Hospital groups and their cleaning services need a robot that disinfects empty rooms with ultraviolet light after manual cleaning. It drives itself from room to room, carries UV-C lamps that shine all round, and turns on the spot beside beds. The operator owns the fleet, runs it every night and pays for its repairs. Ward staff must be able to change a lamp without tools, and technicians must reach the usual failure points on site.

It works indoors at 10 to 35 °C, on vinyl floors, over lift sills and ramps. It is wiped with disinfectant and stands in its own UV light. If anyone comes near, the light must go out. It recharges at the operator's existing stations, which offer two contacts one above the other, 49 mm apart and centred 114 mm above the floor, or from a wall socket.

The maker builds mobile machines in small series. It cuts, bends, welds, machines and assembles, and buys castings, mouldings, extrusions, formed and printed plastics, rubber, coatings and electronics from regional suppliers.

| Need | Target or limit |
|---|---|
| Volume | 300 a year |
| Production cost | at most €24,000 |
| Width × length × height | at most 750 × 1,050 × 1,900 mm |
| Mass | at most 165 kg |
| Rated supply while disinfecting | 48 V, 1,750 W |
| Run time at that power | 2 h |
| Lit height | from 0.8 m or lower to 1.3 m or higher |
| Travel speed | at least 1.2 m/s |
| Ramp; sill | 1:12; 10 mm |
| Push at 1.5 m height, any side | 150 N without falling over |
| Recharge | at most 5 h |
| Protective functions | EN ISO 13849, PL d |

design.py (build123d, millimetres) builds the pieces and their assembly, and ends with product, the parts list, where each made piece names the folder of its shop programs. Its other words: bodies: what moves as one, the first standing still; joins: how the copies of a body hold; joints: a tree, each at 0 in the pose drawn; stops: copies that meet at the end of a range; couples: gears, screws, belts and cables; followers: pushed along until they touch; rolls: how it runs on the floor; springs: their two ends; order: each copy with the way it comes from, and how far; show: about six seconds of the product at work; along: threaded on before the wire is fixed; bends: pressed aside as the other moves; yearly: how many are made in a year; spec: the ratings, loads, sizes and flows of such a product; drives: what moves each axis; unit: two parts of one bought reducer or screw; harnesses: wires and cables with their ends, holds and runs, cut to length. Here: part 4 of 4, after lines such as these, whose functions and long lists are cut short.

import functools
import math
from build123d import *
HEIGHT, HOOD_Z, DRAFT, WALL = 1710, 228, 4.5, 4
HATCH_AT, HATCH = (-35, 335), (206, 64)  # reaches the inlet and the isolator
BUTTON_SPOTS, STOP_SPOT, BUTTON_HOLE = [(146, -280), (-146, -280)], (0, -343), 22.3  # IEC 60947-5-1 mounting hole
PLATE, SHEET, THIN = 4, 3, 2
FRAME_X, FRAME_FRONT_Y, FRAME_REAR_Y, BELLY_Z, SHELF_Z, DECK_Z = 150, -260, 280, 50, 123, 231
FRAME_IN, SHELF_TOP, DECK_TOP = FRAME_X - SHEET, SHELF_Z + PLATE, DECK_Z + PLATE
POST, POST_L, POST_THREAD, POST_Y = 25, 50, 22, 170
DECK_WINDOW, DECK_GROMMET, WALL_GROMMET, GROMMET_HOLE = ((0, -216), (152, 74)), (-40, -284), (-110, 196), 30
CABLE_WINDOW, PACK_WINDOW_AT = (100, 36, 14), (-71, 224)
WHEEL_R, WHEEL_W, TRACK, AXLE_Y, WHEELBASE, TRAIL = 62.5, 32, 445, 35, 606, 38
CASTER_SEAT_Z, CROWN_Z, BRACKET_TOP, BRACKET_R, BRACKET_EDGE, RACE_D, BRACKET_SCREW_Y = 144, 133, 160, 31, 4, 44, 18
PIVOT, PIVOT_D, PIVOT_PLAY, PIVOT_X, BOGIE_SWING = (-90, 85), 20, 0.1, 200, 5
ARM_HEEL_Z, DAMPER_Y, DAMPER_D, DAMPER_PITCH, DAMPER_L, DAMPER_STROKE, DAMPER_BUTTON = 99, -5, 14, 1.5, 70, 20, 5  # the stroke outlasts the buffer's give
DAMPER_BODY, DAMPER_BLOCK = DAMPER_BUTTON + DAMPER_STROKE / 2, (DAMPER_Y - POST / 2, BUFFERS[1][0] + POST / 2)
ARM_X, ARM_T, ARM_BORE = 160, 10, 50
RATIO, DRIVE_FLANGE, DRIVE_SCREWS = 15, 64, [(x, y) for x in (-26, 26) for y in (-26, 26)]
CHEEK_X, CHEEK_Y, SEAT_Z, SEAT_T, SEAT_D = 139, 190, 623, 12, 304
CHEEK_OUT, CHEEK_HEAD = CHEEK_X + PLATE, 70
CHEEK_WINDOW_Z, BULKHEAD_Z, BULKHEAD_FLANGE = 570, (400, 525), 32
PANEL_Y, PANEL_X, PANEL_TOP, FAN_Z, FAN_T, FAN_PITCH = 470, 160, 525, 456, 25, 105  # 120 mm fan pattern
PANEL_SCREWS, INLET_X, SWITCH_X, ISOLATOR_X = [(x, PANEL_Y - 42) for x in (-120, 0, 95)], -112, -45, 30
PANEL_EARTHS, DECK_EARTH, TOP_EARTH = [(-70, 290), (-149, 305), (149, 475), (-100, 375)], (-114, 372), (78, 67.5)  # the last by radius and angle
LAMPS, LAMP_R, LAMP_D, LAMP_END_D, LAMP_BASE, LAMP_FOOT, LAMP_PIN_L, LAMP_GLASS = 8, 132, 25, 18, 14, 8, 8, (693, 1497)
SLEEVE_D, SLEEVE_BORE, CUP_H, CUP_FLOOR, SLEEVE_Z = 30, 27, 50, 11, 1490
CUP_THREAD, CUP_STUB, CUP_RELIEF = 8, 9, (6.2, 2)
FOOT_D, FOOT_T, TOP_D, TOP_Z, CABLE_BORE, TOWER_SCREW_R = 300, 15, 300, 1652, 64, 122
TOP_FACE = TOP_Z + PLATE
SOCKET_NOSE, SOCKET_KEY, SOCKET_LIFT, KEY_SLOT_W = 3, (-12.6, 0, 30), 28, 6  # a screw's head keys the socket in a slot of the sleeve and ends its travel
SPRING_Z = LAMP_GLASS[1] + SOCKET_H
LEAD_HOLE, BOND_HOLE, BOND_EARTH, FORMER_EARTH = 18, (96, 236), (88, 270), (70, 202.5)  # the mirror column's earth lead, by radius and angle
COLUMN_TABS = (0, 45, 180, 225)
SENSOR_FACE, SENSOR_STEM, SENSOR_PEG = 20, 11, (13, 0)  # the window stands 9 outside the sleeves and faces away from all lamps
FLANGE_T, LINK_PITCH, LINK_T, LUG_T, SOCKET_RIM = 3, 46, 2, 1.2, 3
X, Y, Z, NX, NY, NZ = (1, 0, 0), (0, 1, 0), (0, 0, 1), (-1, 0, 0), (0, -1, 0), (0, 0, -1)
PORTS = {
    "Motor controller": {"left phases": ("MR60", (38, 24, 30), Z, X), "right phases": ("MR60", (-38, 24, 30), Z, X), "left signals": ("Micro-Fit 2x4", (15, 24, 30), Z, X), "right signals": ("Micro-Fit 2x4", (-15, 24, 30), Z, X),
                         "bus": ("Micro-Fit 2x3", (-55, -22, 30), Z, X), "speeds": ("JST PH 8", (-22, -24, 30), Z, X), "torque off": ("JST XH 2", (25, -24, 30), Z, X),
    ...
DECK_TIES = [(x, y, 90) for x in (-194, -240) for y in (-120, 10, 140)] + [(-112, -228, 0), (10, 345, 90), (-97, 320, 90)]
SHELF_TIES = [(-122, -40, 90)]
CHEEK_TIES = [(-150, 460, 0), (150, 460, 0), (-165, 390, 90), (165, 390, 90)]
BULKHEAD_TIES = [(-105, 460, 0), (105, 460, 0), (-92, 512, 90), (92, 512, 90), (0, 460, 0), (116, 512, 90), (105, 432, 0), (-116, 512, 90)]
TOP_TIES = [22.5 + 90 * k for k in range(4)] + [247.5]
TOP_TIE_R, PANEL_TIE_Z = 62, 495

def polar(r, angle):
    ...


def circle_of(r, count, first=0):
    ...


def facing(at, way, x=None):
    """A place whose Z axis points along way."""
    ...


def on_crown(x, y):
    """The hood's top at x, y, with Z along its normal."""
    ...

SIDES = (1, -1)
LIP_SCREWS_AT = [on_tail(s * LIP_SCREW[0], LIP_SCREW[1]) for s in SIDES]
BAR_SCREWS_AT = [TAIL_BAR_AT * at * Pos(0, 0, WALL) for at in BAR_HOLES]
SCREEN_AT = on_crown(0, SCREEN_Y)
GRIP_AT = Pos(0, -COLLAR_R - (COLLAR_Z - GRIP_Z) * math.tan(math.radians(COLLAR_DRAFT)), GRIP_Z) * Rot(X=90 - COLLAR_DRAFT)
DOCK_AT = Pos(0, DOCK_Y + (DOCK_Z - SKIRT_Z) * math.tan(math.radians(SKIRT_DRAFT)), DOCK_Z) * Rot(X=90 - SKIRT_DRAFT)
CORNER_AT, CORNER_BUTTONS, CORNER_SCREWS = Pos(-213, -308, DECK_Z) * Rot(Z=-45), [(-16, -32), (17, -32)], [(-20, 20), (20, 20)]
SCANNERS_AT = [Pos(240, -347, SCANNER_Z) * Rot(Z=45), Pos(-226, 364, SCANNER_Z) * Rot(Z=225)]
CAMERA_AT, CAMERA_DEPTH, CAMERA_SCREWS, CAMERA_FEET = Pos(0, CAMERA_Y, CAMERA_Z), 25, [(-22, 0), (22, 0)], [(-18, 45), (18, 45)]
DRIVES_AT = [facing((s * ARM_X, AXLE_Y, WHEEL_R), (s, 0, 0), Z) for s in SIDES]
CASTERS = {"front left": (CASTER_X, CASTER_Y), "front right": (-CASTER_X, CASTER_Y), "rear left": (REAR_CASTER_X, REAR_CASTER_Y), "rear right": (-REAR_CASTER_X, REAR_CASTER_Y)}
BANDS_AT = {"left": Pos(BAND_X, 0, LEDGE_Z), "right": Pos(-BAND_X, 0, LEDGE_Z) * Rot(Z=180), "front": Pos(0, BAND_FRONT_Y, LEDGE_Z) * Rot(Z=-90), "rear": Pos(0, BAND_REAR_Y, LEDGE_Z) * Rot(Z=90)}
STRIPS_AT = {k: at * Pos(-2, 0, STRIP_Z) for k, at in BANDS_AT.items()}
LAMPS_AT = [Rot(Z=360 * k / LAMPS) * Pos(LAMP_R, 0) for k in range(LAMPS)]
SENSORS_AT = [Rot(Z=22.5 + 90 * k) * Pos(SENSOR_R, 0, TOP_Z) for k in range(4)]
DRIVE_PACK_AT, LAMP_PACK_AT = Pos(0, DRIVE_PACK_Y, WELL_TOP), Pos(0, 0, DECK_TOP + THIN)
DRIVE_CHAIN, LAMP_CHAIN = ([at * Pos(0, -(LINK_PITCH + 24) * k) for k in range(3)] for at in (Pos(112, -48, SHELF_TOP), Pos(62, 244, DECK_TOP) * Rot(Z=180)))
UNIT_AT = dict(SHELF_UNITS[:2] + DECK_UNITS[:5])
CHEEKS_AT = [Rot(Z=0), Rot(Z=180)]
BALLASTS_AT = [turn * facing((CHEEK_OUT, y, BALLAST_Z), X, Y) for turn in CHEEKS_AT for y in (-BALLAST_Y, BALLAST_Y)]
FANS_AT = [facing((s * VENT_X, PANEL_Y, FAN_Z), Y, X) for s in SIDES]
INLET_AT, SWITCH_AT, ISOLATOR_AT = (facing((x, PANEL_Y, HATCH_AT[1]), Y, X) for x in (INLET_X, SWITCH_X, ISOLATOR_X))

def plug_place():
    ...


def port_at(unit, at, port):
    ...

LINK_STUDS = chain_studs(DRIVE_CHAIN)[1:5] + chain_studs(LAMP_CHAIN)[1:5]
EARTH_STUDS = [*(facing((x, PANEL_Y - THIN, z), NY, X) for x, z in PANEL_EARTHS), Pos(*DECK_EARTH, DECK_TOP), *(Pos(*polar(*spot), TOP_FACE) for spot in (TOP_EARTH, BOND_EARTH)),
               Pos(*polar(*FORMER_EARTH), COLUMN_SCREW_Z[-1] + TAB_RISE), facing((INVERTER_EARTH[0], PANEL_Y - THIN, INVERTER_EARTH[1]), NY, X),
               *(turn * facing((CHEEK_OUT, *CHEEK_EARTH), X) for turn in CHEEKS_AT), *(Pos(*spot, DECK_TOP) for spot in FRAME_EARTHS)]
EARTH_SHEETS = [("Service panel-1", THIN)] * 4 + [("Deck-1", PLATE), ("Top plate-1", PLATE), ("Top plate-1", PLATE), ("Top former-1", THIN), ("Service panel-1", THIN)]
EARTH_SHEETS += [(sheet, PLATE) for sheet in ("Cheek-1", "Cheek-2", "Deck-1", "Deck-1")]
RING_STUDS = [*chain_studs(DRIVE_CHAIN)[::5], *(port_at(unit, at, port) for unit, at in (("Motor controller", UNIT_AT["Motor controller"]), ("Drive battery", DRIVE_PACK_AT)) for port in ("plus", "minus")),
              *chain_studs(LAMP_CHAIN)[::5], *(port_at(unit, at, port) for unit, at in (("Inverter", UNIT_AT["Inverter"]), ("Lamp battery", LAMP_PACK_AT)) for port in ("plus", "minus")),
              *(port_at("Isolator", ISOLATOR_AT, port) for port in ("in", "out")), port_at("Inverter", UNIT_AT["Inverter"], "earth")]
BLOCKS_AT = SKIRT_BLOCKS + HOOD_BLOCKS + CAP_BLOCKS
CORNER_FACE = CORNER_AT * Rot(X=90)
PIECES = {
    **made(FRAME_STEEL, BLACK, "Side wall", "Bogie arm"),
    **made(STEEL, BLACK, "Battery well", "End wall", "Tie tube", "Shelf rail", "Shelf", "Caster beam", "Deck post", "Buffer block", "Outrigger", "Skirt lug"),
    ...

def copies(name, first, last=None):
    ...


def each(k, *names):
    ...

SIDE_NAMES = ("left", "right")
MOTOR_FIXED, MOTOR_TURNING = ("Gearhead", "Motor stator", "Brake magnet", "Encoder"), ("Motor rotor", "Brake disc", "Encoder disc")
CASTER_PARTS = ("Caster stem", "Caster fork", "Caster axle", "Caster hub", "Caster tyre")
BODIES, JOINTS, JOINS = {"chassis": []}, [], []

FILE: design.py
for k, (side, s) in enumerate(zip(SIDE_NAMES, SIDES), 1):
    BODIES[f"{side} bogie"] = [*each(k, "Bogie arm", "Bogie hub", "Caster bracket", "Caster stem", "Bearing housing", "Outer spacer", "Shim ring", *MOTOR_FIXED), *copies("Drive screw", 4 * k - 3, 4 * k),
                               *(copy for name in ("Pivot bush", "Bracket screw", "Bearing outer ring") for copy in copies(name, 2 * k - 1, 2 * k))]
    BODIES[f"{side} wheel"] = [*each(k, "Wheel shaft", "Inner spacer", "Circlip", "Gear key", "Wheel key", "Planet carrier", "Drive wheel", "Drive tread"), *each(k + 2, "End washer", "End screw"), *copies("Bearing inner ring", 2 * k - 1, 2 * k)]
    BODIES[f"{side} rotor"] = each(k, *MOTOR_TURNING)
    BODIES[f"{side} damper"] = each(k, "Damper rod")
    JOINTS += [{"name": f"{side} bogie", "type": "hinge", "on": "chassis", "moves": f"{side} bogie", "at": [s * (ARM_X + 15), *PIVOT], "axis": X, "range": [-BOGIE_SWING, BOGIE_SWING], "holds_by": "load"},
               {"name": f"{side} wheel", "type": "hinge", "on": f"{side} bogie", "moves": f"{side} wheel", "at": [s * TRACK / 2, AXLE_Y, WHEEL_R], "axis": X},
               {"name": f"{side} rotor", "type": "hinge", "on": f"{side} bogie", "moves": f"{side} rotor", "at": [s * (ARM_X - 85), AXLE_Y, WHEEL_R], "axis": X},
               {"name": f"{side} damper", "type": "slide", "on": "chassis", "moves": f"{side} damper", "at": [s * (FRAME_X + POST / 2), DAMPER_Y, ARM_HEEL_Z + DAMPER_BODY + 10], "axis": Z,
                "range": [-DAMPER_STROKE / 2, DAMPER_STROKE / 2]}]
    JOINS += [[f"Bogie hub-{k}", f"Bogie arm-{k}", "weld"], [f"Circlip-{k}", f"Wheel shaft-{k}", "snap"], *([bush, f"Bogie hub-{k}", "press"] for bush in copies("Pivot bush", 2 * k - 1, 2 * k))]
    # MAG fillet welds
    JOINS += [[part, f"Side wall-{k}", "weld"] for part in [*each(1, "Tie tube", "End wall", "Caster beam"), *each(k, "Shelf rail", "Well rail", "Skirt lug", "Damper block"), *copies("Deck post", 2 * k - 1, 2 * k), *copies("Buffer block", 2 * k - 1, 2 * k)]]
    JOINS += [[f"Outrigger-{n}", f"Deck post-{n}", "weld"] for n in (2 * k - 1, 2 * k)] + [[f"Skirt lug-{k + 2}", "Shelf-1", "weld"], [f"Skirt lug-{k + 4}", "End wall-1", "weld"]]
    JOINS += [[f"Tail stay-{k}", part, "weld"] for part in each(1, "Tail beam", "Tail bar")] + [[f"Nose stay-{k}", part, "weld"] for part in each(1, "Shelf", "Dock bracket", "Nose bar")]
    JOINS += [[nut, lug, "press"] for nut, lug in zip(copies("Clinch nut M5", 3 * k, 3 * k + 2), [*copies("Outrigger", 2 * k - 1, 2 * k), f"Skirt lug-{k}"])]
    JOINS += [[f"Dowel-{k}", "Tower seat-1", "press"]] + [[nut, sheet, "press"] for sheet, first in ((f"Cheek-{k}", 4 * k - 3), (f"Bulkhead-{k}", 4 * k + 5)) for nut in copies("Clinch nut M4", first, first + 3)]
for k, (name, (x, y)) in enumerate(CASTERS.items(), 1):
    BODIES[f"{name} fork"], BODIES[f"{name} caster"] = each(k, "Caster fork", "Caster axle"), each(k, "Caster hub", "Caster tyre")
    JOINTS += [{"name": f"{name} swivel", "type": "hinge", "on": f"{SIDE_NAMES[k - 1]} bogie" if k < 3 else "chassis", "moves": f"{name} fork", "at": [x, y, CROWN_Z], "axis": Z},
               {"name": f"{name} caster", "type": "hinge", "on": f"{name} fork", "moves": f"{name} caster", "at": [x, y - TRAIL, WHEEL_R], "axis": X}]
COVERS = {"Front skirt": (1, 2), "Rear skirt": (3, 4), "Hood": (5, 8), "Cap": (9, 12)}
STRIPS = {"left": "Side LED strip-1", "right": "Side LED strip-2", "front": "End LED strip-1", "rear": "End LED strip-2"}
STRAPS = ["Drive battery strap-1", *copies("Lamp battery strap", 1, 2)]
JOINS += [[fixing, f"{cover}-1", "glue"] for cover, span in COVERS.items() for fixing in copies("Fixing block", *span)]
JOINS += [[f"Insert-{k}", f"Fixing block-{k}", "press"] for k in range(1, len(BLOCKS_AT) + 1)]  # knurled and melted in
JOINS += [join for run, strip in STRIPS.items() for join in ([f"{run.title()} band-1", f"{run.title()} skirt-1", "glue"], [strip, f"{run.title()} band-1", "glue"])]
JOINS += [[trim, "Hood-1", "glue"] for trim in each(1, "Grip cup", "Camera bezel", "Screen bezel", "Seam seal")] + [["Tail duct-1", part, "glue"] for part in each(1, "Service panel", "Duct gasket")]
JOINS += [[f"Strap pad-{k}", name, "glue"] for k, name in enumerate(STRAPS, 1)] + [[f"Side pad-{k}", "Battery well-1" if k < 3 else "Battery tray-1", "glue"] for k in range(1, 7)]
JOINS += [[f"Standoff-{k}", "Shelf-1" if k < 7 else "Bulkhead-1", "press"] for k in range(1, 13)]
JOINS += [[sleeve, "Top plate-1", "weld"] for sleeve in copies("Upper sleeve", 1, LAMPS)]  # TIG, flush
JOINS += [[f"Earth stud-{k}", sheet, "press"] for k, (sheet, _) in enumerate(EARTH_SHEETS, 1)]
JOINS += [[nut, f"{sheet}-1", "press"] for sheet, m, *span in (("Battery well", 6, 1, 2), ("Battery well", 6, 16, 19), ("Deck", 6, 3, 15), ("Corner panel", 5, 1, 2), ("Service panel", 3, 1, 2)) for nut in copies(f"Clinch nut M{m}", *span)]
JOINS += [["Deck post-5", "End wall-1", "weld"], ["Blanking plug-1", "Right skirt-1", "snap"], ["Collar seal-1", "Foot plate-1", "glue"]]


# Order of assembly

def put(what, way=None, travel=40):
    step = {"put": [what] if isinstance(what, str) else what}
    return step if way is None else {**step, "from": list(Plane(way).z_dir if isinstance(way, Location) else way), "travel": travel}


def from_the_side(screw, lift, spot):
    return {"put": [screw], "path": [[0, 0, lift], [*spot, 0]]}


def behind(place):
    return place * Rot(X=180)


def group(name, *steps):
    return {"group": name, "steps": list(steps)}


def bogie_steps(k):
    side, out, inner = SIDE_NAMES[k - 1], (SIDES[k - 1], 0, 0), (-SIDES[k - 1], 0, 0)
    return [
        group(f"{side} axle", put(f"Bearing housing-{k}"), put(each(2 * k, "Bearing outer ring", "Bearing inner ring"), inner), put(f"Wheel shaft-{k}", out, 80), put(f"Inner spacer-{k}", inner, 60),
              put(f"Outer spacer-{k}", inner, 60), put(each(2 * k - 1, "Bearing outer ring", "Bearing inner ring"), inner, 50), put(f"Circlip-{k}", inner), put(each(k, "Gear key", "Wheel key"), Z)),
        group(f"{side} bogie", put(f"Bogie arm-{k}"), put(f"Bogie hub-{k}", out), put(f"Pivot bush-{2 * k - 1}", out), put(f"Pivot bush-{2 * k}", inner), put(f"Caster bracket-{k}", out),
              put(copies("Bracket screw", 2 * k - 1, 2 * k), inner), put(each(k, *CASTER_PARTS), NZ), put(f"@{side} axle", out), put(f"Shim ring-{k}", inner), put(each(k, *MOTOR_FIXED, *MOTOR_TURNING, "Planet carrier"), inner),
              put(copies("Drive screw", 4 * k - 3, 4 * k), out), put(each(k, "Drive wheel", "Drive tread"), out), put(f"End washer-{k + 2}", out), put(f"End screw-{k + 2}", out)),
        put([*copies("Bogie buffer", 2 * k - 1, 2 * k), f"Bogie spring-{k}"], NZ), put(f"@{side} bogie", out, 220), put(f"End washer-{k}", out), put(f"End screw-{k}", out),
        put(each(k, "Damper body", "Damper rod"), Z, 70), put(f"Damper nut-{k}", Z), put(each(k + 2, *CASTER_PARTS), NZ)]


def earth_steps(*numbers):
    return [put(name, EARTH_STUDS[k - 1], 15) for k in numbers for name in (f"Toothed washer-{k}", f"Terminal nut-{len(LINK_STUDS + RING_STUDS) + k}")]


def with_blocks(cover, way, travel=40):
    first, last = COVERS[cover]
    return [put(f"{cover}-1"), *(put(f"@block {k}", way, travel) for k in range(first, last + 1))]


def skirt_steps(run, path, *fittings):
    name = f"{run.title()} skirt"
    if name in COVERS:
        shell, screws = with_blocks(name, Z), [put(copies("Cover screw", *COVERS[name]), NZ, 50)]
    else:
        first, lift = 3 * SIDE_NAMES.index(run) + 1, [0, 0, 90]
        shell, screws = [put(f"{name}-1")], [{"put": copies("Skirt screw", first), "path": [lift, [0, 150, 0], *path]}, {"put": copies("Skirt screw", first + 1, first + 2), "path": [lift, *path]}]
    return [group(f"{run} skirt", *shell, *fittings, put(f"{run.title()} band-1", Z), put(STRIPS[run], BANDS_AT[run] * Rot(Y=-90))), {"put": [f"@{run} skirt"], "path": path}, *screws]


def outward(k, by=1):
    return [*polar(by, 360 * (k - 1) / LAMPS), 0]


def lamp_steps(k):
    """The lamp comes in from the side, is plugged upward and held up against its spring while its lower sleeve goes under it."""
    return [{"put": [f"Lamp-{k}"], "path": [[0, 0, SLEEVE_Z - LAMP_GLASS[1] - LAMP_BASE - LAMP_PIN_L - 2], outward(k, 80)]},
            group(f"cup {k}", put(f"Lower sleeve-{k}"), put(f"Cushion ring-{k}", Z)),
            {"put": [f"@cup {k}"], "path": [[0, 0, CUP_STUB + 1], outward(k, 80)], "aside": dict.fromkeys(each(k, "Lamp", "Socket", "Key screw"), [0, 0, SOCKET_LIFT - 1])},
            put([f"Support grommet-{k + n}" for n in (0, LAMPS)], outward(k))]


ORDER = [
    put("End wall-1"), put("Side wall-1", X), put("Tie tube-1", NX), put("Side wall-2", NX), put("Caster beam-1", Y), put(copies("Shelf rail", 1, 2), Z, 120),
    put(copies("Buffer block", 1, 4) + copies("Damper block", 1, 2), Z, 110), put(copies("Deck post", 1, 5), Z, 60), put(copies("Outrigger", 1, 4) + copies("Skirt lug", 1, 2) + copies("Skirt lug", 5, 6), Z, 100),
    put("Well rail-1", X), put("Well rail-2", NX), put(copies("Clinch nut M5", 3, 8), NZ, 15),
    put("Pivot shaft-1", X, 400), put("Shaft keeper-1", NZ), put(copies("Button screw M5x8", 1, 2), X), *bogie_steps(1), *bogie_steps(2),
    group("shelf", put("Shelf-1"), put(copies("Skirt lug", 3, 4) + copies("Nose stay", 1, 2), NY, 100), put("Dock bracket-1", NY), put("Nose bar-1", NZ),
          put(copies("Standoff", 1, 6), NZ), put("Cable grommet-1", NY), put("Dock contacts-1", DOCK_AT), put(copies("Dock screw", 1, 4), behind(DOCK_AT)),
          put([*each(1, "Motor controller", "Safety controller", "Drive fuse"), *copies("Contactor", 1, 2)], Z, 120), put(copies("Unit screw", 1, 12), Z, 120),
          put("Power board-1", Z, 120), put(copies("Button screw M3x8", 1, 6), Z, 120), put(copies("Link bar", 1, 2), Z, 80), put(copies("Terminal nut", 1, 4), Z, 80)),
    put("@shelf", NY, 380), put(copies("Shelf screw", 1, 4), NZ, 90),
    *(group(f"strap {k}", put(name), put(f"Strap pad-{k}", NZ)) for k, name in enumerate(STRAPS, 1)),
    group("drive pack", put("Battery well-1"), put(copies("Clinch nut M6", 1, 2) + copies("Clinch nut M6", 16, 19), NZ), put(copies("Side pad", 1, 2), Z),
          put("Drive battery-1", Z, 60), put("@strap 1", Z, 200), put(copies("Cap screw M6x12", 1, 2), Z, 200)),
    put("@drive pack", NZ, 230), put(copies("Hanger rod", 1, 4), Z, 25), put(copies("Hanger nut", 1, 4), Z, 60), put(copies("Terminal nut", 9, 14), Z, 80),
    group("tail frame", put("Tail beam-1"), put(copies("Tail stay", 1, 2), Z), put("Tail bar-1", Y)), put("@tail frame", Y, 60), put(copies("Tail bolt", 1, 2), Y),
    group("corner", put("Corner panel-1"), put(copies("Clinch nut M5", 1, 2), NZ, 60), put(each(1, "Reset button", "Key switch"), CORNER_FACE, 50), put(copies("Ring nut", 1, 2), behind(CORNER_FACE), 50)),
    group("deck", put("Deck-1"), put([*copies("Clinch nut M6", 3, 15), "Earth stud-5", *copies("Earth stud", 12, 13)], NZ), put("@corner", NZ), put(copies("Button screw M5x10", 9, 10), Z), put(["Cable grommet-2", "Edge trim-3"], Z)),
    put("@deck", Z, 80), put("Deck bolt-1", Z),
    *(step for k, at in enumerate(SCANNERS_AT, 1) for step in (
        group(f"scanner {k}", put(f"Scanner-{k}"), put(f"Scanner bracket-{k}", at * Rot(X=-90)), put(copies("Button screw M5x10", 4 * k - 3, 4 * k), at * Rot(X=-90))),
        put(f"@scanner {k}", Z, 90), put(copies("Cap screw M6x12", 2 * k + 1, 2 * k + 2), Z))),
    group("camera", put("Camera-1"), put("Camera bracket-1", Y), put(copies("Button screw M4x8", 1, 2), Y)), put("@camera", Z), put(copies("Cap screw M6x12", 7, 8), Z),
    put("Battery tray-1", Z), put(copies("Side pad", 3, 6), Z), put("Lamp battery-1", Z), put("@strap 2", Z, 320), put("@strap 3", Z, 320), put(copies("Cap screw M6x12", 9, 12), Z),
    put([*each(1, "Computer", "Router", "Loudspeaker", "Inverter", "Charger", "Main fuse"), *copies("Contactor", 3, 4)], Z), put(copies("Unit screw", 13, 32), Z),
    put(copies("Link bar", 3, 4), Z), put(copies("Terminal nut", 5, 8), Z),
    group("service panel", put("Service panel-1"), put([*copies("Earth stud", 1, 4), "Earth stud-9"], Y), put(copies("Clinch nut M3", 1, 2), NY), put([*copies("Fan", 1, 2), "Isolator-1"], NY),
          put([*copies("Fan filter", 1, 2), *each(1, "Mains inlet", "Main switch")], Y, 50), put([*copies("Fan guard", 1, 2), "Ring nut-6"], NY, 50),
          put(copies("Fan screw", 1, 8) + copies("Button screw M4x8", 3, 4) + copies("Button screw M3x8", 29, 30), Y, 50), put(copies("Fan nut", 1, 8), NY), put("Tail duct-1", Y), put("Duct gasket-1", Y)),
    put("@service panel", Z, 240), put(copies("Cap screw M6x12", 13, 15), Z, 15), put(copies("Terminal nut", 15, 18), Z, 15), put(copies("Terminal nut", 19, 20), Y, 15),
    put(copies("Terminal nut", 21, 22), NY, 15), put("Terminal nut-23", Z, 15), *earth_steps(1, 2, 4, 5, 9),
    *(group(f"cheek {k}", put(f"Cheek-{k}"), put([*copies("Clinch nut M4", 4 * k - 3, 4 * k), f"Earth stud-{k + 9}"], (-s, 0, 0)), put(f"Edge trim-{k}", (s, 0, 0))) for k, s in enumerate(SIDES, 1)),
    group("bulkhead 1", put("Bulkhead-1"), put(copies("Clinch nut M4", 9, 10), NX), put(copies("Clinch nut M4", 11, 12), X), put(copies("Standoff", 7, 12), Y)),
    group("bulkhead 2", put("Bulkhead-2"), put(copies("Clinch nut M4", 13, 14), X), put(copies("Clinch nut M4", 15, 16), NX)),
    group("tower frame", put("Tower seat-1"), put(copies("Dowel", 1, 2), Z), put("@cheek 1", NZ), put("@cheek 2", NZ), put(copies("Seat screw", 1, 4), NZ), put("@bulkhead 1", NY), put("@bulkhead 2", Y),
          put(copies("Button screw M4x8", 5, 8), X), put(copies("Button screw M4x8", 9, 12), NX), put(copies("Ballast", 1, 2), X), put(copies("Ballast screw", 1, 4), X),
          put(copies("Ballast", 3, 4), NX), put(copies("Ballast screw", 5, 8), NX), put("Lamp board-1", NY), put(copies("Button screw M3x8", 7, 12), NY)),
    put("@tower frame", Z, 330), put(copies("Deck bolt", 2, 5), Z), *earth_steps(10, 11, 12, 13),
    group("column", put("Mirror half-1"), *(put(what, (*polar(1, 292.5), 0), 120) for what in (copies("Column former", 1, 3), "Mirror half-2")), put("Lamp support-1", NZ, 340), put("Lamp support-2", Z, 340),
          *(put(copies("Column screw", 4 * k - 3, 4 * k - 1), (*polar(1, angle), 0), 15) for k, angle in enumerate(COLUMN_TABS, 1))),
    group("foot", put("Foot plate-1"), put("Foot grommet-1", Z)), group("top former", put("Top former-1"), put("Earth stud-8", NZ)),
    # The foot is screwed down while nothing stands over its screws, and the tower is stacked on it
    put("@foot", Z, 60), put(copies("Tower screw", 1, 8), Z, 80), put("Collar seal-1", Z, 70), put("Mast-1", Z), put(copies("Tie rod", 1, 4), Z), put("@column", Z, 1030), put("@top former", Z, 100),
    *(put(what, (*polar(1, angle), 0), 15) for k, angle in enumerate(COLUMN_TABS, 1) for what in (f"Mirror washer-{k}", f"Column screw-{4 * k}")), *earth_steps(8),
    *(group(f"retainer {k}", put(f"Spring retainer-{k}"), put(f"Lead grommet-{k}", Z)) for k in range(1, LAMPS + 1)),
    group("head", put("Top plate-1"), put(copies("Upper sleeve", 1, LAMPS), NZ), put(copies("Earth stud", 6, 7), NZ), put(["Head grommet-1", f"Lead grommet-{LAMPS + 1}"], Z),
          put(copies("Motion sensor", 1, 4), NZ), put(copies("Sensor nut", 1, 4), Z), put(copies("Socket", 1, LAMPS), NZ, 60), *(put(f"Key screw-{k}", outward(k, -1), 15) for k in range(1, LAMPS + 1)),
          put(copies("Lamp spring", 1, LAMPS), Z, 130), *(put(f"@retainer {k}", Z) for k in range(1, LAMPS + 1)), put(copies("Button screw M3x8", 13, 28), Z)),
    put(copies("Column spacer", 1, 4), Z, 70), put("@head", Z, 180), put(copies("Tie rod nut", 1, 4), Z), *earth_steps(3, 6, 7),
    *(group(f"block {k}", put(f"Fixing block-{k}"), put(f"Insert-{k}", NZ)) for k in range(1, len(BLOCKS_AT) + 1)),
    group("screen", put("Screen-1"), put("Screen bezel-1", SCREEN_AT), put(copies("Trim screw", 5, 8), SCREEN_AT)),
    group("hood", *with_blocks("Hood", NZ), put("Grip cup-1", behind(GRIP_AT)), put("Camera bezel-1", Y), put("Seam seal-1", NZ), put("@screen", SCREEN_AT, 50),
          *(step for k, (button, spot) in enumerate(zip(("Stop button-1", "Push button-1", "Push button-2"), (STOP_SPOT, *BUTTON_SPOTS)), 3)
            for step in (put(button, on_crown(*spot), 50), put(f"Ring nut-{k}", behind(on_crown(*spot)), 50)))),
    put("@hood", Z, 1460), put(copies("Cover screw", *COVERS["Hood"]), NZ, 20),
    *(step for k in range(1, LAMPS + 1) for step in lamp_steps(k)),
    group("cap", *with_blocks("Cap", NZ)), put("@cap", Z), *(from_the_side(f"Cover screw-{k}", -28, spot) for k, spot in enumerate(circle_of(60, 4, 67.5), COVERS["Cap"][0])),

    *skirt_steps("rear", [[22, 3, 0], [0, 200, 0]]), *(put(name, at) for k, at in enumerate(BAR_SCREWS_AT, 3) for name in each(k, "Tail washer", "Tail screw")),
    *skirt_steps("left", [[200, 0, 0]]), *skirt_steps("right", [[-200, 0, 0]], put("Blanking plug-1", plug_place())),
    *skirt_steps("front", [[0, -200, 0]]), put("Dock gasket-1", DOCK_AT), put("Dock plate-1", DOCK_AT), put(copies("Trim screw", 1, 4), DOCK_AT),
    {"put": ["Rear cover-1"], "path": [[0, 200, 0], [-4, 0, 0], [0, 480, 0]]}, *(put(copies(piece, 1, 2), LIP_SCREWS_AT[0]) for piece in ("Tail washer", "Tail screw")),
]

# Wiring
# Rails: the 24 V pack feeds the motor controller through a 30 A fuse and contactors 1 and 2 (23 A), and the power board from its 10 A output (5.9 A drawn).
# The power board splits that into the RAILS below, each behind a resettable fuse, and precharges the motor controller before the contactors close.
# The main switch turns that pack's outputs on and off, and the pack drops them itself with a tenth of its charge left; without them all four contactors are open.
# The 48 V pack feeds the inverter through a 50 A fuse, contactors 3 and 4 and the isolator (36 A); its 230 V feeds four ballasts of two lamps each.
# Each board makes its own 5 V. The charger takes mains from the inlet, or 58 V 23 A from the dock contacts through their 30 A fuse, and fills both packs.
#   While it works, the charger runs both fans from its auxiliary output, also with the main switch off.
# The inlet's earth goes to the service panel, and from there, each on its own stud, to charger, inverter, deck and top plate, and on to both cheeks and the mirror column. The tie rods clamp the mast's bare ends to both plates.
# Safety controller: stop button (two contacts), four motion sensors, the charger's mains contact and the mirror contacts of contactors 3 and 4 and of both brake relays, all by plain tracks across the boards;
#   scanners, wheel speeds, reset button, brake release and the mirror contacts of contactors 1 and 2, by their own leads.
#   It alone feeds the four contactor coils, both brake relays and the torque-off input. Motion or a broken sensor lead opens 3 and 4, a live mains cord or the release opens 1 and 2, and a welded contact bars the reset.
#   Before the lamps strike and at each halt it fires the sensors' test sources: one that doesn't answer keeps 3 and 4 open. It mutes the sensors only while it measures the wheels turning; a scanner's trip then opens 3 and 4.
# Motors and encoders: motor controller, by the phase and feedback harnesses.
# Brakes: power board. The motor controller's brake output passes two force-guided relays in series, one on each safety channel.
#   The key switch takes the pack's unswitched 2 A output through the stop button's third contact, so the button brakes a pushed robot too.
# Computer: camera by USB, both scanners' range data by Ethernet, loudspeaker; the 48 V pack's gauge, the charger, motor controller, screen and both boards by RS-485.
# Light band: power board, by a chain of four leads. Screen, push buttons, ballast signals and fans: lamp board.
# The fans blow filtered air into the bay; it passes inverter and charger, runs forward along the ballasts, and leaves down through the deck round the computer.

RAILS = {"SAFETY24": (1.5, 2.6), "COMPUTER24": (1.3, 2.6), "MOTOR24": (0.9, 1.85), "LAMP24": (1.2, 1.85), "BAND24": (0.7, 1.5), "+24V": (0.3, 0.75)}  # amps drawn, and held by the fuse
SUPPLY, BUS, STOP, CORD = ["+24V", "GND"], ["BUS_A", "BUS_B"], ["STOP1_OUT", "STOP1_IN", "STOP2_OUT", "STOP2_IN"], ["CORD_OUT", "CORD_IN"]
MOTION, RELEASE, LIGHT = [f"MOTION{k}" for k in range(1, 5)], ["RELEASE_FEED", "RELEASE24"], ["+24V", "RED", "GREEN", "BLUE"]
LINK = ["GND", *BUS, *STOP, "COIL3", "COIL4", "MIRROR3", "MIRROR4", *MOTION, *CORD, "SENSOR_TEST"]
STOP_RELEASE = ["KEEP24", "RELEASE_FEED"]
SAFETY_LINK, BOARD_LINK = [*LINK, "BRAKE_COIL1", "BRAKE_COIL2", "BRAKE_MIRROR"], LINK + STOP_RELEASE
MOTOR_NETS, COMPUTER_NETS = ["MOTOR24", "GND", *BUS, "BRAKES_OFF", "PRECHARGE"], ["COMPUTER24", "GND", *BUS]
BRAKE_NETS, BRAKE_AMPS, GAUGE_NETS = dict.fromkeys(SIDE_NAMES, ["BRAKES", "GND"]), 0.35, [*BUS, "GND"]
CHARGER_NETS = [*GAUGE_NETS, *CORD, "CHARGER24"]
SPEED_NETS = [f"{net}{k}" for k in (1, 2) for net in ("ENC_A", "ENC_B", "HALL_U", "HALL_V")]
BALLAST_NETS = [[f"LAMPS{k // 2 + 1}", "GND", f"FAULT{2 * k + 1}", f"FAULT{2 * k + 2}"] for k in range(4)]
SENSOR_NETS = [["SENSOR24", net, "GND", "SENSOR_TEST"] for net in MOTION]
PANEL_NETS = {"screen": SUPPLY + BUS, "stop": STOP + STOP_RELEASE, "left": ["KEY1", "GND"], "right": ["KEY2", "GND"]}
REAR_NETS = {"fan 1": ["FAN24", "FANS"], "fan 2": ["FAN24", "FANS"], **{f"coil {k}": [f"COIL{k}", "GND", "+24V", f"MIRROR{k}"] for k in (3, 4)}}
COLOURS = ("white", "brown", "green", "yellow", "grey", "pink", "blue", "violet")
LAMP_FEED, BAND_FEED = "LAMP24>+24V", "BAND24>+24V"
POLE_COLOURS = {**dict.fromkeys([*RAILS, LAMP_FEED, BAND_FEED], "red"), "BRAKES_OFF": "orange", "GND": "black"}
NET_AMPS = {**dict.fromkeys(STOP_RELEASE, 2 * BRAKE_AMPS), "CHARGER24": 0.5, "FAN24": 0.25, "FANS": 0.25}


def way(place, spot=(0, 0, 0)):
    return [round(c, 3) for c in (place * Pos(*spot)).position]


def end(copy, by, place, lift=0, **more):
    plane = Plane(place)
    return {"on": copy, "by": by, "at": way(place, (0, 0, lift)), "out": list(plane.z_dir), "row": list(plane.x_dir), **more}


def plug(copy, port, at=None, unit=None, **more):
    unit = unit or copy.split("-")[0]
    return end(copy, PORTS[unit][port][0], port_at(unit, UNIT_AT[unit] if at is None else at, port), SOCKET_RIM, **more)


def lug(copy, place, out):
    return end(copy, "ring M6", place, out=out, row=list(Plane(place).z_dir))


def header(board, ref, **more):
    return {"board": f"{board} board-1", "ref": ref, **more}


def tie(copy, at, along):
    return {"tie": copy, "at": list(at), "along": list(along)}


def deck_ties(spots, lift, aside=0):
    return {f"deck {k}": tie("Deck-1", (x + aside, y, DECK_TOP + lift), Y if lengthwise else X) for k, (x, y, lengthwise) in enumerate(spots, 1)}


def bulkhead_tie(k, slot, lift):
    x, z, upright = BULKHEAD_TIES[slot]
    return tie(f"Bulkhead-{k}", (x, -SIDES[k - 1] * (CHEEK_Y + lift), z), Z if upright else X)


def cheek_tie(k, slot, lift):
    y, z, upright = CHEEK_TIES[slot]
    return tie(f"Cheek-{k}", (SIDES[k - 1] * (CHEEK_OUT + lift), y, z), Z if upright else Y)


def top_tie(angle, aside=0):
    return tie("Top plate-1", way(Rot(Z=angle), (TOP_TIE_R, aside, TOP_FACE + 5)), (*polar(1, angle), 0))


def through_wall(aside):
    return [(WALL_GROMMET[0] + aside, FRAME_FRONT_Y + dy, WALL_GROMMET[1]) for dy in (14, -12)]


def fan_out(source, targets, size, amps, supply=None):
    """Wires from the pins of one end, in turn, to the pins of the others."""
    pins = [(net, f"{target}.{k}") for target, nets in targets.items() for k, net in enumerate(nets, 1)]
    return [[net, f"{source}.{k}", pin, f"{size} {POLE_COLOURS.get(net, COLOURS[(k - 1) % 8])}", supply if supply and net in POLE_COLOURS else NET_AMPS.get(net, amps)] for k, (net, pin) in enumerate(pins, 1)]


def with_pair(wires):
    """Loose wires, but for the bus, which is a twisted pair."""
    pair = [wire for wire in wires if wire[0] in BUS]
    cores = [[net, a.split(".")[1], b.split(".")[1], colour, amps] for (net, a, b, _, amps), colour in zip(pair, COLOURS)]
    return {"wires": [wire for wire in wires if wire not in pair], "cables": [{"kind": "2x0.14 twisted pair", "d": 2.4, "from": "a", "to": pair[0][2].split(".")[0], "cores": cores}]}


def cables_out(targets, kind, d, amps):
    """A jacketed cable from the pins of the first end, in turn, to each of the others."""
    return [{"kind": kind, "d": d, "from": "a", "to": target, "cores": [[net, str(j * len(nets) + n), str(n), COLOURS[n - 1], amps] for n, net in enumerate(nets, 1)]} for j, (target, nets) in enumerate(targets.items())]


def poles(plus, minus, size, amps):
    return [[plus, "a.1", "b.1", f"{size} red", amps], [minus, "a.2", "b.2", f"{size} black", amps]]


def covered(cover, *via):
    return {"via": list(via), "cover": cover}


def sleeved(start, *branches):
    return [covered("sleeve", start, *branch) for branch in branches]


def lead(name, after, a, b, via, holds=None, cover=None, **cores):
    """A harness with two ends."""
    run = ["a", *via, "b"]
    return {"name": name, "after": after, "ends": {"a": a, "b": b}, "holds": holds or {}, "runs": [covered(cover, *run) if cover else run], **cores}


def heavy(name, after, a, b, via, net, size, amps, holds=None):
    return lead(name, after, lug(*a), lug(*b), via, holds, wires=[[net, "a.1", "b.1", size, amps]])


def ready_made(kind, d, amps):
    return [{"kind": kind, "d": d, "from": "a", "to": "b", "amps": amps}]


def scanner_cable(k):
    nets = ["SCAN_24V", "GND", *(f"{signal}{k}" for signal in ("OSSD_A", "OSSD_B", "FIELD_A", "FIELD_NOT_A", "FIELD_B", "FIELD_NOT_B"))]
    return [{"kind": "8x0.14 screened cable", "d": 5.6, "from": "a", "to": "b", "cores": [[net, str(n), str(n), COLOURS[n - 1], 0.25 if n < 3 else 0.02] for n, net in enumerate(nets, 1)]}]


def motor_harnesses(k):
    side, s, at = SIDE_NAMES[k - 1], SIDES[k - 1], DRIVES_AT[k - 1]
    feedback = [f"{net}{k}" for net in ("ENC_SUPPLY", "ENC_RETURN", "ENC_A", "ENC_B", "ENC_Z", "HALL_U", "HALL_V", "HALL_W")]
    return [lead(f"{side.title()} motor phases", BASE_WIRED, plug("Motor controller-1", f"{side} phases", keyed=LABEL), plug(f"Motor stator-{k}", "phases", at), [170, (s * 56, -6, 204), (s * 80, 32, 165)],
                 wires=[[f"{phase}{k}", f"a.{n}", f"b.{n}", f"1.5 mm2 silicone {colour}", 11.5] for n, (phase, colour) in enumerate(zip("UVW", ("yellow", "green", "blue")), 1)]),
            lead(f"{side.title()} motor feedback", BASE_WIRED, plug("Motor controller-1", f"{side} signals", keyed=LABEL), plug(f"Encoder-{k}", "signals", at, keyed=LABEL), [165, (s * 14, -8, 192), (s * 13, 30, 150)],
                 wires=fan_out("a", {"b": feedback}, "AWG24", 0.1))]


def strip_plug(run, port):
    return plug(STRIPS[run], port, STRIPS_AT[run])


def ballast_harnesses(k, approach, holds):
    side, s = SIDE_NAMES[k - 1], SIDES[k - 1]
    pair = dict(zip(("front", "rear")[::s], (2 * k - 1, 2 * k)))
    ends = lambda port: {name: plug(f"Ballast-{n}", port, BALLASTS_AT[n - 1], keyed=LABEL) for name, n in pair.items()}
    return [{"name": f"{side.title()} ballast mains", "after": FRAME_WIRED, "ends": {"a": plug("Inverter-1", side, keyed=LABEL), **ends("mains")}, "holds": {**holds, "cheek": cheek_tie(k, 3, 6)},
             "runs": [["a", *approach, "cheek"], ["cheek", 210, (s * 175, 150, 345), (s * 222, 110, 332), (s * 232, 75, 330), "rear"], ["cheek", 340, (s * 172, 155, 325), (s * 215, 80, 300), (s * 235, -25, 322), "front"]],
             "cables": [{"kind": "3x0.75 cable", "d": 5.7, "from": "a", "to": name, "cores": [[net, str(3 * j + n), str(n), colour, amps] for n, (net, colour, amps) in enumerate(MAINS_CORES, 1)]} for j, name in enumerate(pair)]},
            {"name": f"{side.title()} ballast signals", "after": FRAME_WIRED, "ends": {"a": header("Lamp", f"J{k + 1}", keyed=LABEL), **ends("control")}, "holds": {"front wall": bulkhead_tie(1, 2 - k, 3), "cheek": cheek_tie(k, 0, 3)},
             "runs": [covered("twisted", "a", 85, (s * 72, -228, 461), "front wall", 95, (s * 148, -194, 460), "cheek"), covered("twisted", "cheek", 135, (s * 185, -120, 460), (s * 206, -75, 460), "front"),
                      covered("twisted", "cheek", 255, (s * 185, -120, 472), (s * 200, -50, 480), (s * 206, 38, 462), "rear")],
             "wires": fan_out("a", {name: BALLAST_NETS[n - 1] for name, n in pair.items()}, "AWG26", 0.02)}]


def lamp_lead(k, j, rise):
    """The socket's own lead, down the mast to output j of ballast k. Its loop under the cap follows the socket's travel."""
    s, angle, turn = 2 * j - 3, TOP_TIES[(k - 2) % 4], CHEEKS_AT[(k - 1) // 2]
    n, y = round((angle + s * 22.5) / 45), (26, -26)[k % 2] + 6 * s
    return lead(f"Lamp {n + 1}", TOWER_WIRED, plug(f"Ballast-{k}", f"lamp {j}", BALLASTS_AT[k - 1], keyed=LABEL, fitted_in_place=True), end(f"Socket-{n + 1}", "lead", LAMPS_AT[n], SPRING_Z, pitch=2.5),
                [rise, way(turn, (CHEEK_X, y, CHEEK_WINDOW_Z)), way(turn, (50, 0.7 * y, 585)), *((*polar(17, angle + 14 * s), z) for z in (660, 1630)), "top",
                 262, *(way(LAMPS_AT[n], spot) for spot in ((-22, 0, TOP_FACE + 32), (0, 0, TOP_FACE + 8), (0, 0, TOP_Z - 10)))],
                {"top": top_tie(angle, 2.6 * s)}, cables=cables_out({"b": [f"LAMP{n + 1}_{pin}" for pin in "ABCD"]}, "4x0.5 PTFE 600 V cable", 4.7, 2.1))


LABEL = "labelled sleeves, and by the lead's length"
BASE_WIRED, DECK_WIRED, FRAME_WIRED, TOWER_WIRED = "Hanger nut-4", "Cap screw M6x12-15", "Deck bolt-5", "Tie rod nut-4"
HOOD_PLUG = {"by": "Micro-Fit 2x7", "at": [218, -88, 395], "row": Y}  # beside the left ballasts, in the open while the rear cover is off
MAINS_CORES = [("INVERTER_L", "brown", 1.8), ("INVERTER_N", "blue", 1.8), ("PE", "green-yellow", 0)]
FUSE_24, SWITCHED_24, DRIVE_PLUS, DRIVE_MINUS, PLUS_24, MINUS_24, FUSE_48, SWITCHED_48, INVERTER_PLUS, INVERTER_MINUS, PLUS_48, MINUS_48, ISOLATOR_IN, ISOLATOR_OUT, INVERTER_PE = RING_STUDS
HARNESSES = [
    heavy("Drive pack plus", BASE_WIRED, ("Drive battery-1", PLUS_24, NY), ("Drive fuse-1", FUSE_24, Y), [125, (104, 32, 178)], "PACK24", "4 mm2 silicone red", 23),
    heavy("Drive pack minus", BASE_WIRED, ("Drive battery-1", MINUS_24, NY), ("Motor controller-1", DRIVE_MINUS, Y), [125, (58, 32, 166)], "GND", "4 mm2 silicone black", 23),
    heavy("Drive feed", BASE_WIRED, ("Contactor-2", SWITCHED_24, NX), ("Motor controller-1", DRIVE_PLUS, NY), [125, (76, -182, 176), (68, -130, 166)], "DRIVE24", "4 mm2 silicone red", 23),
    lead("Control supply", BASE_WIRED, plug("Drive battery-1", "controls", DRIVE_PACK_AT), header("Power", "J1"), [182, (-104, 78, 192), (-120, 15, 150), "shelf", 150, (-108, -100, 160), (-85, -130, 182)],
         {"shelf": tie("Shelf-1", (*SHELF_TIES[0][:2], SHELF_TOP + 3), Y)}, "twisted", wires=[*poles("BAT", "GND", "AWG16", sum(amps for amps, _ in RAILS.values())), ["KEEP24", "a.3", "b.3", "AWG22 orange", 0.7]]),
    *motor_harnesses(1), *motor_harnesses(2),
    {"name": "Brakes", "after": BASE_WIRED, "ends": {"a": header("Power", "J8", keyed=LABEL), **{side: plug(f"Brake magnet-{k}", "coil", DRIVES_AT[k - 1], keyed=LABEL) for k, side in enumerate(SIDE_NAMES, 1)}},
     "holds": {"fork": {"by": "tape", "on": "Motor controller-1", "at": way(UNIT_AT["Motor controller"], (0, 30, 32)), "along": Y}},
     "runs": [["a", 125, (0, -112, 176), (0, -70, 162), "fork"], *(["fork", 125, (s * 14, 2, 166), (s * 30, 32, 150), side] for side, s in zip(SIDE_NAMES, SIDES))], "wires": fan_out("a", BRAKE_NETS, "AWG24", BRAKE_AMPS)},
    lead("Wheel speeds", BASE_WIRED, plug("Motor controller-1", "speeds", keyed=LABEL), plug("Safety controller-1", "speeds", keyed=LABEL), [180, (-14, -110, 196), (24, -195, 210)], cover="twisted",
         wires=fan_out("a", {"b": SPEED_NETS}, "AWG26", 0.02)),
    lead("Motor bus", BASE_WIRED, header("Power", "J6", keyed=LABEL), plug("Motor controller-1", "bus"), [95, (-52, -108, 192)], cover="twisted", wires=fan_out("a", {"b": MOTOR_NETS}, "AWG22", 0.05, RAILS["MOTOR24"][0])),
    lead("Safety link", BASE_WIRED, header("Power", "J2", keyed=LABEL), plug("Safety controller-1", "supply"), [125, (-42, -184, 195), (-42, -208, 218)], **with_pair(fan_out("a", {"b": ["SAFETY24", *SAFETY_LINK]}, "AWG24", 0.15, RAILS["SAFETY24"][0]))),
    {"name": "Safety outputs", "after": BASE_WIRED,
     "ends": {"a": plug("Safety controller-1", "outputs"), **{f"coil {k}": plug(f"Contactor-{k}", "coil", DRIVE_CHAIN[k], keyed=LABEL) for k in (1, 2)}, "torque": plug("Motor controller-1", "torque off", keyed=LABEL)},
     "runs": [covered("twisted", "a", *via) for via in ([165, (75, -195, 216), (118, -130, 204), "coil 1"], [120, (80, -216, 214), (120, -192, 202), "coil 2"], [175, (54, -196, 210), (32, -105, 186), "torque"])],
     "wires": fan_out("a", {**{f"coil {k}": [f"COIL{k}", "GND", f"TEST{k}", f"MIRROR{k}"] for k in (1, 2)}, "torque": ["TORQUE1", "TORQUE2"]}, "AWG24", 0.15)},
    {"name": "Corner buttons", "after": "Deck bolt-1",
     "ends": {"a": plug("Safety controller-1", "buttons", keyed=LABEL), "board": header("Power", "J9", keyed=LABEL),
              "reset": plug("Reset button-1", "contacts", CORNER_FACE * Pos(*CORNER_BUTTONS[0]), "Button", keyed=LABEL), "release": plug("Key switch-1", "contacts", CORNER_FACE * Pos(*CORNER_BUTTONS[1]), keyed=LABEL)},
     "holds": {"fork": {"by": "tape", "on": "Deck-1", "at": [-140, -280, DECK_Z - 2], "along": NX}},
     "runs": [["a", 150, (-75, -232, 208), *through_wall(-5), "fork"], ["board", 220, (-92, -180, 200), *through_wall(0), "fork"], ["fork", 80, (-182, -260, 206), "reset"], ["fork", 55, "release"]],
     "wires": fan_out("a", {"reset": ["RESET_OUT", "RESET_IN"], "release": ["RELEASE_OUT", "RELEASE_IN"]}, "AWG26", 0.02)
     + [[net, f"board.{k}", f"release.{k + 2}", "AWG22 orange", 0.7] for k, net in enumerate(RELEASE, 1)]},
    lead("Front scanner", DECK_WIRED, plug("Safety controller-1", "front", keyed=LABEL), plug("Scanner-1", "system", SCANNERS_AT[0]), [240, (36, -234, 262), (85, -234, 292), (140, -250, 290)], cables=scanner_cable(1)),
    lead("Rear scanner", DECK_WIRED, plug("Safety controller-1", "rear", keyed=LABEL), plug("Scanner-2", "system", SCANNERS_AT[1]),
         [358, (-28, -234, 262), (-80, -232, 298), (-150, -226, 280), (-194, -185, 248), "deck 1", 132, "deck 2", 132, "deck 3", 192, (-190, 195, 250), (-158, 228, 270), (-143, 262, 284)],
         deck_ties(DECK_TIES[:3], 3.3, -2), cables=scanner_cable(2)),
    lead("Front scanner data", DECK_WIRED, plug("Router-1", "lan 3"), plug("Scanner-1", "data", SCANNERS_AT[0]), [110, (135, -240, 252)], cables=ready_made("Cat6", 4, 0.1)),
    lead("Rear scanner data", DECK_WIRED, plug("Computer-1", "lan 2"), plug("Scanner-2", "data", SCANNERS_AT[1]),
         [132, (-183, -185, 252), "deck 1", 132, "deck 2", 132, "deck 3", 192, (-187, 197, 245), (-160, 235, 256), (-148, 272, 259)], deck_ties(DECK_TIES[:3], 2.5, 3), cables=ready_made("Cat6", 4, 0.1)),
    lead("Loudspeaker", DECK_WIRED, plug("Computer-1", "audio"), plug("Loudspeaker-1", "audio"), [120, (-55, -280, 308), (-10, -280, 295)], cover="twisted", wires=poles("AUDIO", "AUDIO_RETURN", "AWG24", 0.6)),
    lead("Computer supply", DECK_WIRED, header("Power", "J4", keyed=LABEL), plug("Computer-1", "supply"), [250, (-64, -196, 245), (-74, -212, 305), (-96, -255, 322)], cover="twisted", wires=fan_out("a", {"b": COMPUTER_NETS}, "AWG22", 0.05, RAILS["COMPUTER24"][0])),
    lead("Router supply", DECK_WIRED, header("Power", "J5"), plug("Router-1", "supply"), [255, (42, -205, 240), (85, -255, 266), (98, -288, 294)], cover="twisted", wires=poles(*SUPPLY, "AWG22", 0.2)),
    lead("Safety network", DECK_WIRED, plug("Safety controller-1", "lan"), plug("Router-1", "lan 2"), [240, (5, -236, 285), (40, -270, 335)], cables=ready_made("Cat6", 4, 0.1)),
    lead("Computer network", DECK_WIRED, plug("Computer-1", "lan 1"), plug("Router-1", "lan 1"), [225, (-50, -308, 345), (45, -328, 338)], cables=ready_made("Cat6", 4, 0.1)),
    lead("Camera", DECK_WIRED, plug("Computer-1", "usb"), plug("Camera-1", "usb", CAMERA_AT), [215, (-72, -332, 338), (-30, -315, 305), (18, -302, 292)], cables=ready_made("USB cable", 4, 0.6)),
    heavy("Lamp pack plus", DECK_WIRED, ("Lamp battery-1", PLUS_48, NZ), ("Main fuse-1", FUSE_48, NY), [105, (58, 182, 302)], "PACK48", "10 mm2 silicone red", 36),
    heavy("Lamp pack minus", DECK_WIRED, ("Lamp battery-1", MINUS_48, NZ), ("Isolator-1", ISOLATOR_IN, NZ), [240, (8, 192, 300), (16, 280, 252), "deck 1", 150, (14, 415, 262)], "RETURN48", "10 mm2 silicone black", 36, deck_ties(DECK_TIES[7:8], 3.8)),
    heavy("Inverter plus", DECK_WIRED, ("Contactor-4", SWITCHED_48, X), ("Inverter-1", INVERTER_PLUS, NX), [215, (97, 390, 310), (86, 348, 425)], "LAMP48", "10 mm2 silicone red", 36),
    heavy("Inverter minus", DECK_WIRED, ("Isolator-1", ISOLATOR_OUT, X), ("Inverter-1", INVERTER_MINUS, NX), [170, (82, 424, 360), (86, 390, 430)], "LAMP0", "10 mm2 silicone black", 36),
    {"name": "Mains", "after": DECK_WIRED,
     "ends": {"inlet": end("Mains inlet-1", "spade 4.8", behind(INLET_AT), 18, pitch=8), "charger": plug("Charger-1", "mains"), "earth": lug("Earth stud-1", EARTH_STUDS[0], NX),
              "charger earth": lug("Earth stud-4", EARTH_STUDS[3], NX)},
     "holds": {"fork": {"at": [INLET_X, PANEL_Y - 58, HATCH_AT[1]], "along": NY}},
     "runs": [covered("sleeve", "inlet", 29, "fork"), covered("sleeve", "fork", 78, (-122, 378, 358), "charger"), ["earth", 85, (-112, 456, 300), "fork"], ["charger earth", 100, (-140, 452, 368), (-128, 430, 342), "fork"]],
     "wires": [["L", "inlet.1", "charger.1", "1.5 mm2 brown", 6], ["PE", "inlet.2", "earth.1", "1.5 mm2 green-yellow"], ["PE", "charger earth.1", "charger.3", "1.5 mm2 green-yellow"], ["N", "inlet.3", "charger.2", "1.5 mm2 blue", 6]]},
    heavy("Deck earth", DECK_WIRED, ("Earth stud-2", EARTH_STUDS[1], NZ), ("Earth stud-5", EARTH_STUDS[4], Y), [125, (-136, 438, 262)], "PE", "2.5 mm2 green-yellow", 0),
    heavy("Inverter earth", DECK_WIRED, ("Inverter-1", INVERTER_PE, Y), ("Earth stud-9", EARTH_STUDS[8], Z), [155, (170, 440, 425)], "PE", "2.5 mm2 green-yellow", 0),
    *(heavy(f"{side.title()} cheek earth", FRAME_WIRED, (f"Earth stud-{k + 10}", EARTH_STUDS[k + 9], (0, s, 0)), (f"Earth stud-{k + 12}", EARTH_STUDS[k + 11], (0, -s, 0)),
            [120, (s * 180, s * 45, 256)], "PE", "2.5 mm2 green-yellow", 0) for k, (side, s) in enumerate(zip(SIDE_NAMES, SIDES))),
    heavy("Tower earth", TOWER_WIRED, ("Earth stud-3", EARTH_STUDS[2], Z), ("Earth stud-6", EARTH_STUDS[5], (*polar(-1, TOP_EARTH[1]), 0)),
          [330, (146, 432, 518), (100, 280, 505), (92, 210, 488), "rear wall", 1375, (70, 160, 556), (26, 62, 562), (*polar(24, TOP_EARTH[1]), 630), (*polar(24, TOP_EARTH[1]), 1645)],
          "PE", "1.5 mm2 PTFE green-yellow", 0, {"rear wall": bulkhead_tie(2, 3, 2)}),
    lead("Column earth", TOWER_WIRED, {**lug("Earth stud-8", EARTH_STUDS[7], (*polar(1, FORMER_EARTH[1] + 90), 0)), "after": "Earth stud-8"}, lug("Earth stud-7", EARTH_STUDS[6], NX),
         [145, *((*polar(*BOND_HOLE), z) for z in (TOP_Z - 20, TOP_FACE + 6)), (-42, -84, TOP_FACE + 15)], wires=[["PE", "a.1", "b.1", "1.5 mm2 PTFE green-yellow"]]),
    lead("Main switch", DECK_WIRED, plug("Main switch-1", "contacts", SWITCH_AT, "Button", keyed=LABEL), plug("Drive battery-1", "remote", DRIVE_PACK_AT, keyed=LABEL),
         [205, (-50, 414, 318), (-85, 414, 265), (-97, 370, 241), "deck 1", 163, (-95, 255, 246), (-92, PACK_WINDOW_AT[1], DECK_TOP + 4)], deck_ties(DECK_TIES[8:], 2.5), "sleeve",
         wires=fan_out("a", {"b": ["REMOTE_OUT", "REMOTE_IN"]}, "AWG24", 0.02)),
    lead("Lamp pack charge", DECK_WIRED, plug("Charger-1", "lamp pack", keyed="plug and socket of opposite gender"), plug("Lamp battery-1", "charge", LAMP_PACK_AT), [165, (-36, 258, 452), (-36, 234, 424), (-36, 222, 378)],
         wires=poles("PACK48", "RETURN48", "4 mm2 silicone", 20)),
    lead("Drive pack charge", DECK_WIRED, plug("Charger-1", "drive pack"), plug("Drive battery-1", "charge", DRIVE_PACK_AT), [300, (-65, 258, 448), (-60, 234, 400), (-52, 226, 290)], wires=poles("PACK24", "GND", "AWG12 silicone", 15)),
    lead("Dock", DECK_WIRED, plug("Dock contacts-1", "out", DOCK_AT), plug("Charger-1", "dock", keyed="plug and socket of opposite gender"),
         [275, (-22, -290, 145), (*DECK_GROMMET, DECK_Z - 15), (*DECK_GROMMET, DECK_TOP + 8), (-46, -252, 262), "deck 4", 200, (-215, -205, 258), "deck 1", 132, "deck 2", 132, "deck 3", 400, (-232, 215, 290), (-200, 268, 375), (-110, 305, 445)],
         deck_ties(DECK_TIES[3:7], 6), "braid", wires=poles("DOCK_PLUS", "DOCK_MINUS", "6 mm2 silicone", 23)),
    lead("Board link", FRAME_WIRED, header("Power", "J3", keyed=LABEL), header("Lamp", "J1"), [305, (8, -198, 250), (20, -240, 390)], cover="braid", **with_pair(fan_out("a", {"b": [LAMP_FEED, *BOARD_LINK]}, "AWG22", 0.15, RAILS["LAMP24"][0]))),
    lead("Lamp pack gauge", FRAME_WIRED, header("Lamp", "J8"), plug("Lamp battery-1", "data", LAMP_PACK_AT), [110, (-54, -232, 395)], cover="twisted", wires=fan_out("a", {"b": GAUGE_NETS}, "AWG24", 0.05)),
    lead("Charger signals", FRAME_WIRED, header("Lamp", "J7"), plug("Charger-1", "signals"),
         [115, (62, -236, 488), (88, -212, 482), "front wall", 465, (88, -160, 558), (88, 0, 550), (108, 160, 558), "rear wall", 250, (100, 222, 484), (-10, 300, 455)],
         {"front wall": bulkhead_tie(1, 3, 2.5), "rear wall": bulkhead_tie(2, 5, 2.5)}, "twisted", wires=fan_out("a", {"b": CHARGER_NETS}, "AWG24", 0.05)),
    lead("Hood link", FRAME_WIRED, header("Lamp", "J4", keyed=LABEL), {**HOOD_PLUG, "out": NZ, "mates": "Hood panel.a"},
         [150, (45, -245, 470), "front wall", 105, (150, -196, 428), "cheek", 175, (170, -140, 345), (208, -98, 350)],
         {"front wall": bulkhead_tie(1, 6, 4), "cheek": cheek_tie(1, 2, 4)}, "braid", **with_pair(fan_out("a", {"b": sum(PANEL_NETS.values(), [])}, "AWG24", 0.02, 0.2))),
    *ballast_harnesses(1, [205, (176, 240, 498), (158, 185, 460)], {}),
    *ballast_harnesses(2, [160, (150, 246, 498), (158, 212, 478), "rear wall 1", 106, "rear wall 2", 106, "rear wall 3", 125, (-150, 195, 448)],
                       {f"rear wall {k}": bulkhead_tie(2, slot, 6) for k, slot in enumerate((1, 4, 0), 1)}),
    {"name": "Fans and lamp contactors", "after": FRAME_WIRED,
     "ends": {"a": header("Lamp", "J6", keyed=LABEL), **{f"fan {k}": end(f"Fan-{k}", "lead", at * facing((-s * 60, -30, -20), (-s, 0, 0), Y)) for k, (s, at) in enumerate(zip(SIDES, FANS_AT), 1)},
              **{f"coil {k}": plug(f"Contactor-{k}", "coil", LAMP_CHAIN[k - 2], keyed=LABEL) for k in (3, 4)}},
     "holds": {"front wall": bulkhead_tie(1, 2, 3.5), "rear wall": bulkhead_tie(2, 2, 3.5), "panel": tie("Service panel-1", (0, PANEL_Y - THIN - 3.5, PANEL_TIE_Z), Z)},
     "runs": [covered("braid", "a", 115, (-60, -238, 488), (-88, -212, 482), "front wall", 465, (-70, -160, 556), (-62, 0, 545), (-70, 160, 556), "rear wall", 330, (-80, 225, 485), (-5, 420, 522), "panel"),
              ["panel", 80, (6, 450, 455), "fan 1"], ["panel", 80, (-6, 450, 455), "fan 2"], *sleeved("panel", [290, (5, 425, 400), (40, 322, 325), "coil 3"], [250, (15, 430, 395), (44, 388, 325), "coil 4"])],
     "wires": fan_out("a", REAR_NETS, "AWG24", 0.15)},
    *(lamp_lead(k, j, (1350, 1325)[k % 2]) for k in range(1, 5) for j in (1, 2)),
    {"name": "Motion sensors", "after": TOWER_WIRED, "holds": {"top": top_tie(TOP_TIES[4])},
     "ends": {"a": header("Lamp", "J5"), **{f"sensor {k}": end(f"Motion sensor-{k}", "JST GH 4", at, SENSOR_STEM, keyed=LABEL) for k, at in enumerate(SENSORS_AT, 1)}},
     "runs": [covered("braid", "a", 1412, (-18, -226, 530), (-10, -165, 556), (0, -40, 575), (0, 0, 660), (0, 0, 1620), "top"),
              ["top", 275, (10, -100, 1682), (95, -20, 1692), "sensor 1"], ["top", 280, (-80, -65, 1682), (-85, 55, 1692), "sensor 2"], ["top", 145, (-85, -80, 1694), "sensor 3"], ["top", 135, (0, -112, 1694), "sensor 4"]],
     "cables": cables_out({f"sensor {k}": nets for k, nets in enumerate(SENSOR_NETS, 1)}, "4x0.14 screened PTFE cable", 4.1, 0.01)},  # each screen lies on ground at the board
    {"name": "Hood panel", "after": "Ring nut-5",
     "ends": {"a": {**HOOD_PLUG, "out": Z, "mates": "Hood link.b", "after": "Cover screw-8"}, "screen": plug("Screen-1", "link", SCREEN_AT, keyed=LABEL), "stop": plug("Stop button-1", "contacts", on_crown(*STOP_SPOT), keyed=LABEL),
              **{side: plug(f"Push button-{k}", "contacts", on_crown(*spot), "Button", keyed=LABEL) for k, (side, spot) in enumerate(zip(SIDE_NAMES, BUTTON_SPOTS), 1)}},
     "holds": {"hood": {"by": "tape", "on": "Screen-1", "at": way(SCREEN_AT, (20, -30, -32)), "along": NX}, "wall": {"by": "tape", "on": "Hood-1", "at": [270, -175, 445], "along": NY},
               "crown": {"by": "tape", "on": "Hood-1", "at": way(on_crown(190, -245), (0, 0, -WALL - 4)), "along": NX}},
     "runs": [covered("braid", "a", 135, (235, -108, 438), "wall", 185, (255, -228, 490), (232, -242, 540), "crown", 205, (115, -268, 505), "hood"),
              *sleeved("hood", [90, (-30, -255, 515), "screen"], [110, (-15, -310, 490), "stop"], [205, (0, -255, 510), (120, -262, 500), "left"], [185, (-115, -268, 500), "right"])],
     **with_pair(fan_out("a", PANEL_NETS, "AWG24", 0.02, 0.2))},
    lead("Light band feed", "Deck bolt-1", header("Power", "J7", keyed=LABEL), strip_plug("front", "in"), [240, (-90, -190, 195), *through_wall(5), (-100, -298, 195)], cover="sleeve", wires=fan_out("a", {"b": [BAND_FEED, *LIGHT[1:]]}, "AWG22", 0.25, RAILS["BAND24"][0])),
    *(lead(f"Light band, {a} to {b}", after, strip_plug(a, "out"), strip_plug(b, "in"), via, cover="sleeve", wires=fan_out("a", {"b": LIGHT}, "AWG22", 0.2, 0.6)) for a, b, after, via in (
        ("front", "left", "@left skirt", [190, (150, -282, 205), (190, -255, 205), (186, -210, 205)]), ("left", "rear", "@rear skirt", [200, (178, 215, 205), (160, 300, 205)]), ("rear", "right", "@rear skirt", [200, (-135, 300, 205), (-178, 215, 205)]))),
]

SWIVELS = [f"{name} swivel" for name in CASTERS]

product = {
    "name": "UV-C disinfection mobile robot",
    "yearly": 300,
    "pieces": PIECES,
    "bodies": BODIES,
    "joins": JOINS,
    "joints": JOINTS,
    "stops": [{"joint": f"{side} bogie", "at": s * BOGIE_SWING, "between": [f"Bogie arm-{k}", f"Bogie buffer-{2 * k - (s < 0)}"]} for k, side in enumerate(SIDE_NAMES, 1) for s in SIDES]
    + [{"joint": f"{side} damper", "at": s * DAMPER_STROKE / 2, "between": each(k, "Damper rod", "Damper body")} for k, side in enumerate(SIDE_NAMES, 1) for s in SIDES],
    "followers": [{"joint": f"{side} damper", "between": each(k, "Damper rod", "Bogie arm"), "toward": -1} for k, side in enumerate(SIDE_NAMES, 1)],
    "bends": [[f"Bogie spring-{k}", part] for k in (1, 2) for part in each(k, "Bogie arm", "Caster bracket")],
    "couples": [{"follows": f"{side} rotor", "drive": f"{side} wheel", "ratio": RATIO, "between": each(k, "Motor rotor", "Planet carrier"), "unit": True} for k, side in enumerate(SIDE_NAMES, 1)],
    # 0.64 N m x 15 x 0.9; the peak is the controller's 20 A; 230 rpm gives 1.5 m/s
    "drives": [{"joint": f"{side} wheel", "by": each(k, "Motor stator", "Motor rotor"), "rated": 8.6, "peak": 15, "speed": 1380, "brake": True} for k, side in enumerate(SIDE_NAMES, 1)],
    "rolls": {"along": NY, "wheels": [[f"{side} wheel", f"Drive tread-{k}"] for k, side in enumerate(SIDE_NAMES, 1)] + [[f"{name} caster", f"Caster tyre-{k}"] for k, name in enumerate(CASTERS, 1)]},
    "springs": [{"copy": f"Lamp spring-{k}", "from": ["chassis", way(at, (0, 0, SPRING_Z))], "to": ["chassis", way(at, (0, 0, TOP_FACE))]} for k, at in enumerate(LAMPS_AT, 1)],
    "harnesses": HARNESSES,
    "order": ORDER,
    "show": [{"move": {"roll": -350}, "seconds": 1.3}, {"light": True, "seconds": 1.2}, {"move": dict.fromkeys(SWIVELS, 180), "seconds": 0.8}, {"move": {"roll": 450}, "seconds": 2.2}, {"light": True, "seconds": 1}],
    "spec": {"size": [660, 930, HEIGHT], "grams": 149000, "volts": 48, "watts": 1750, "run_hours": 2},
}
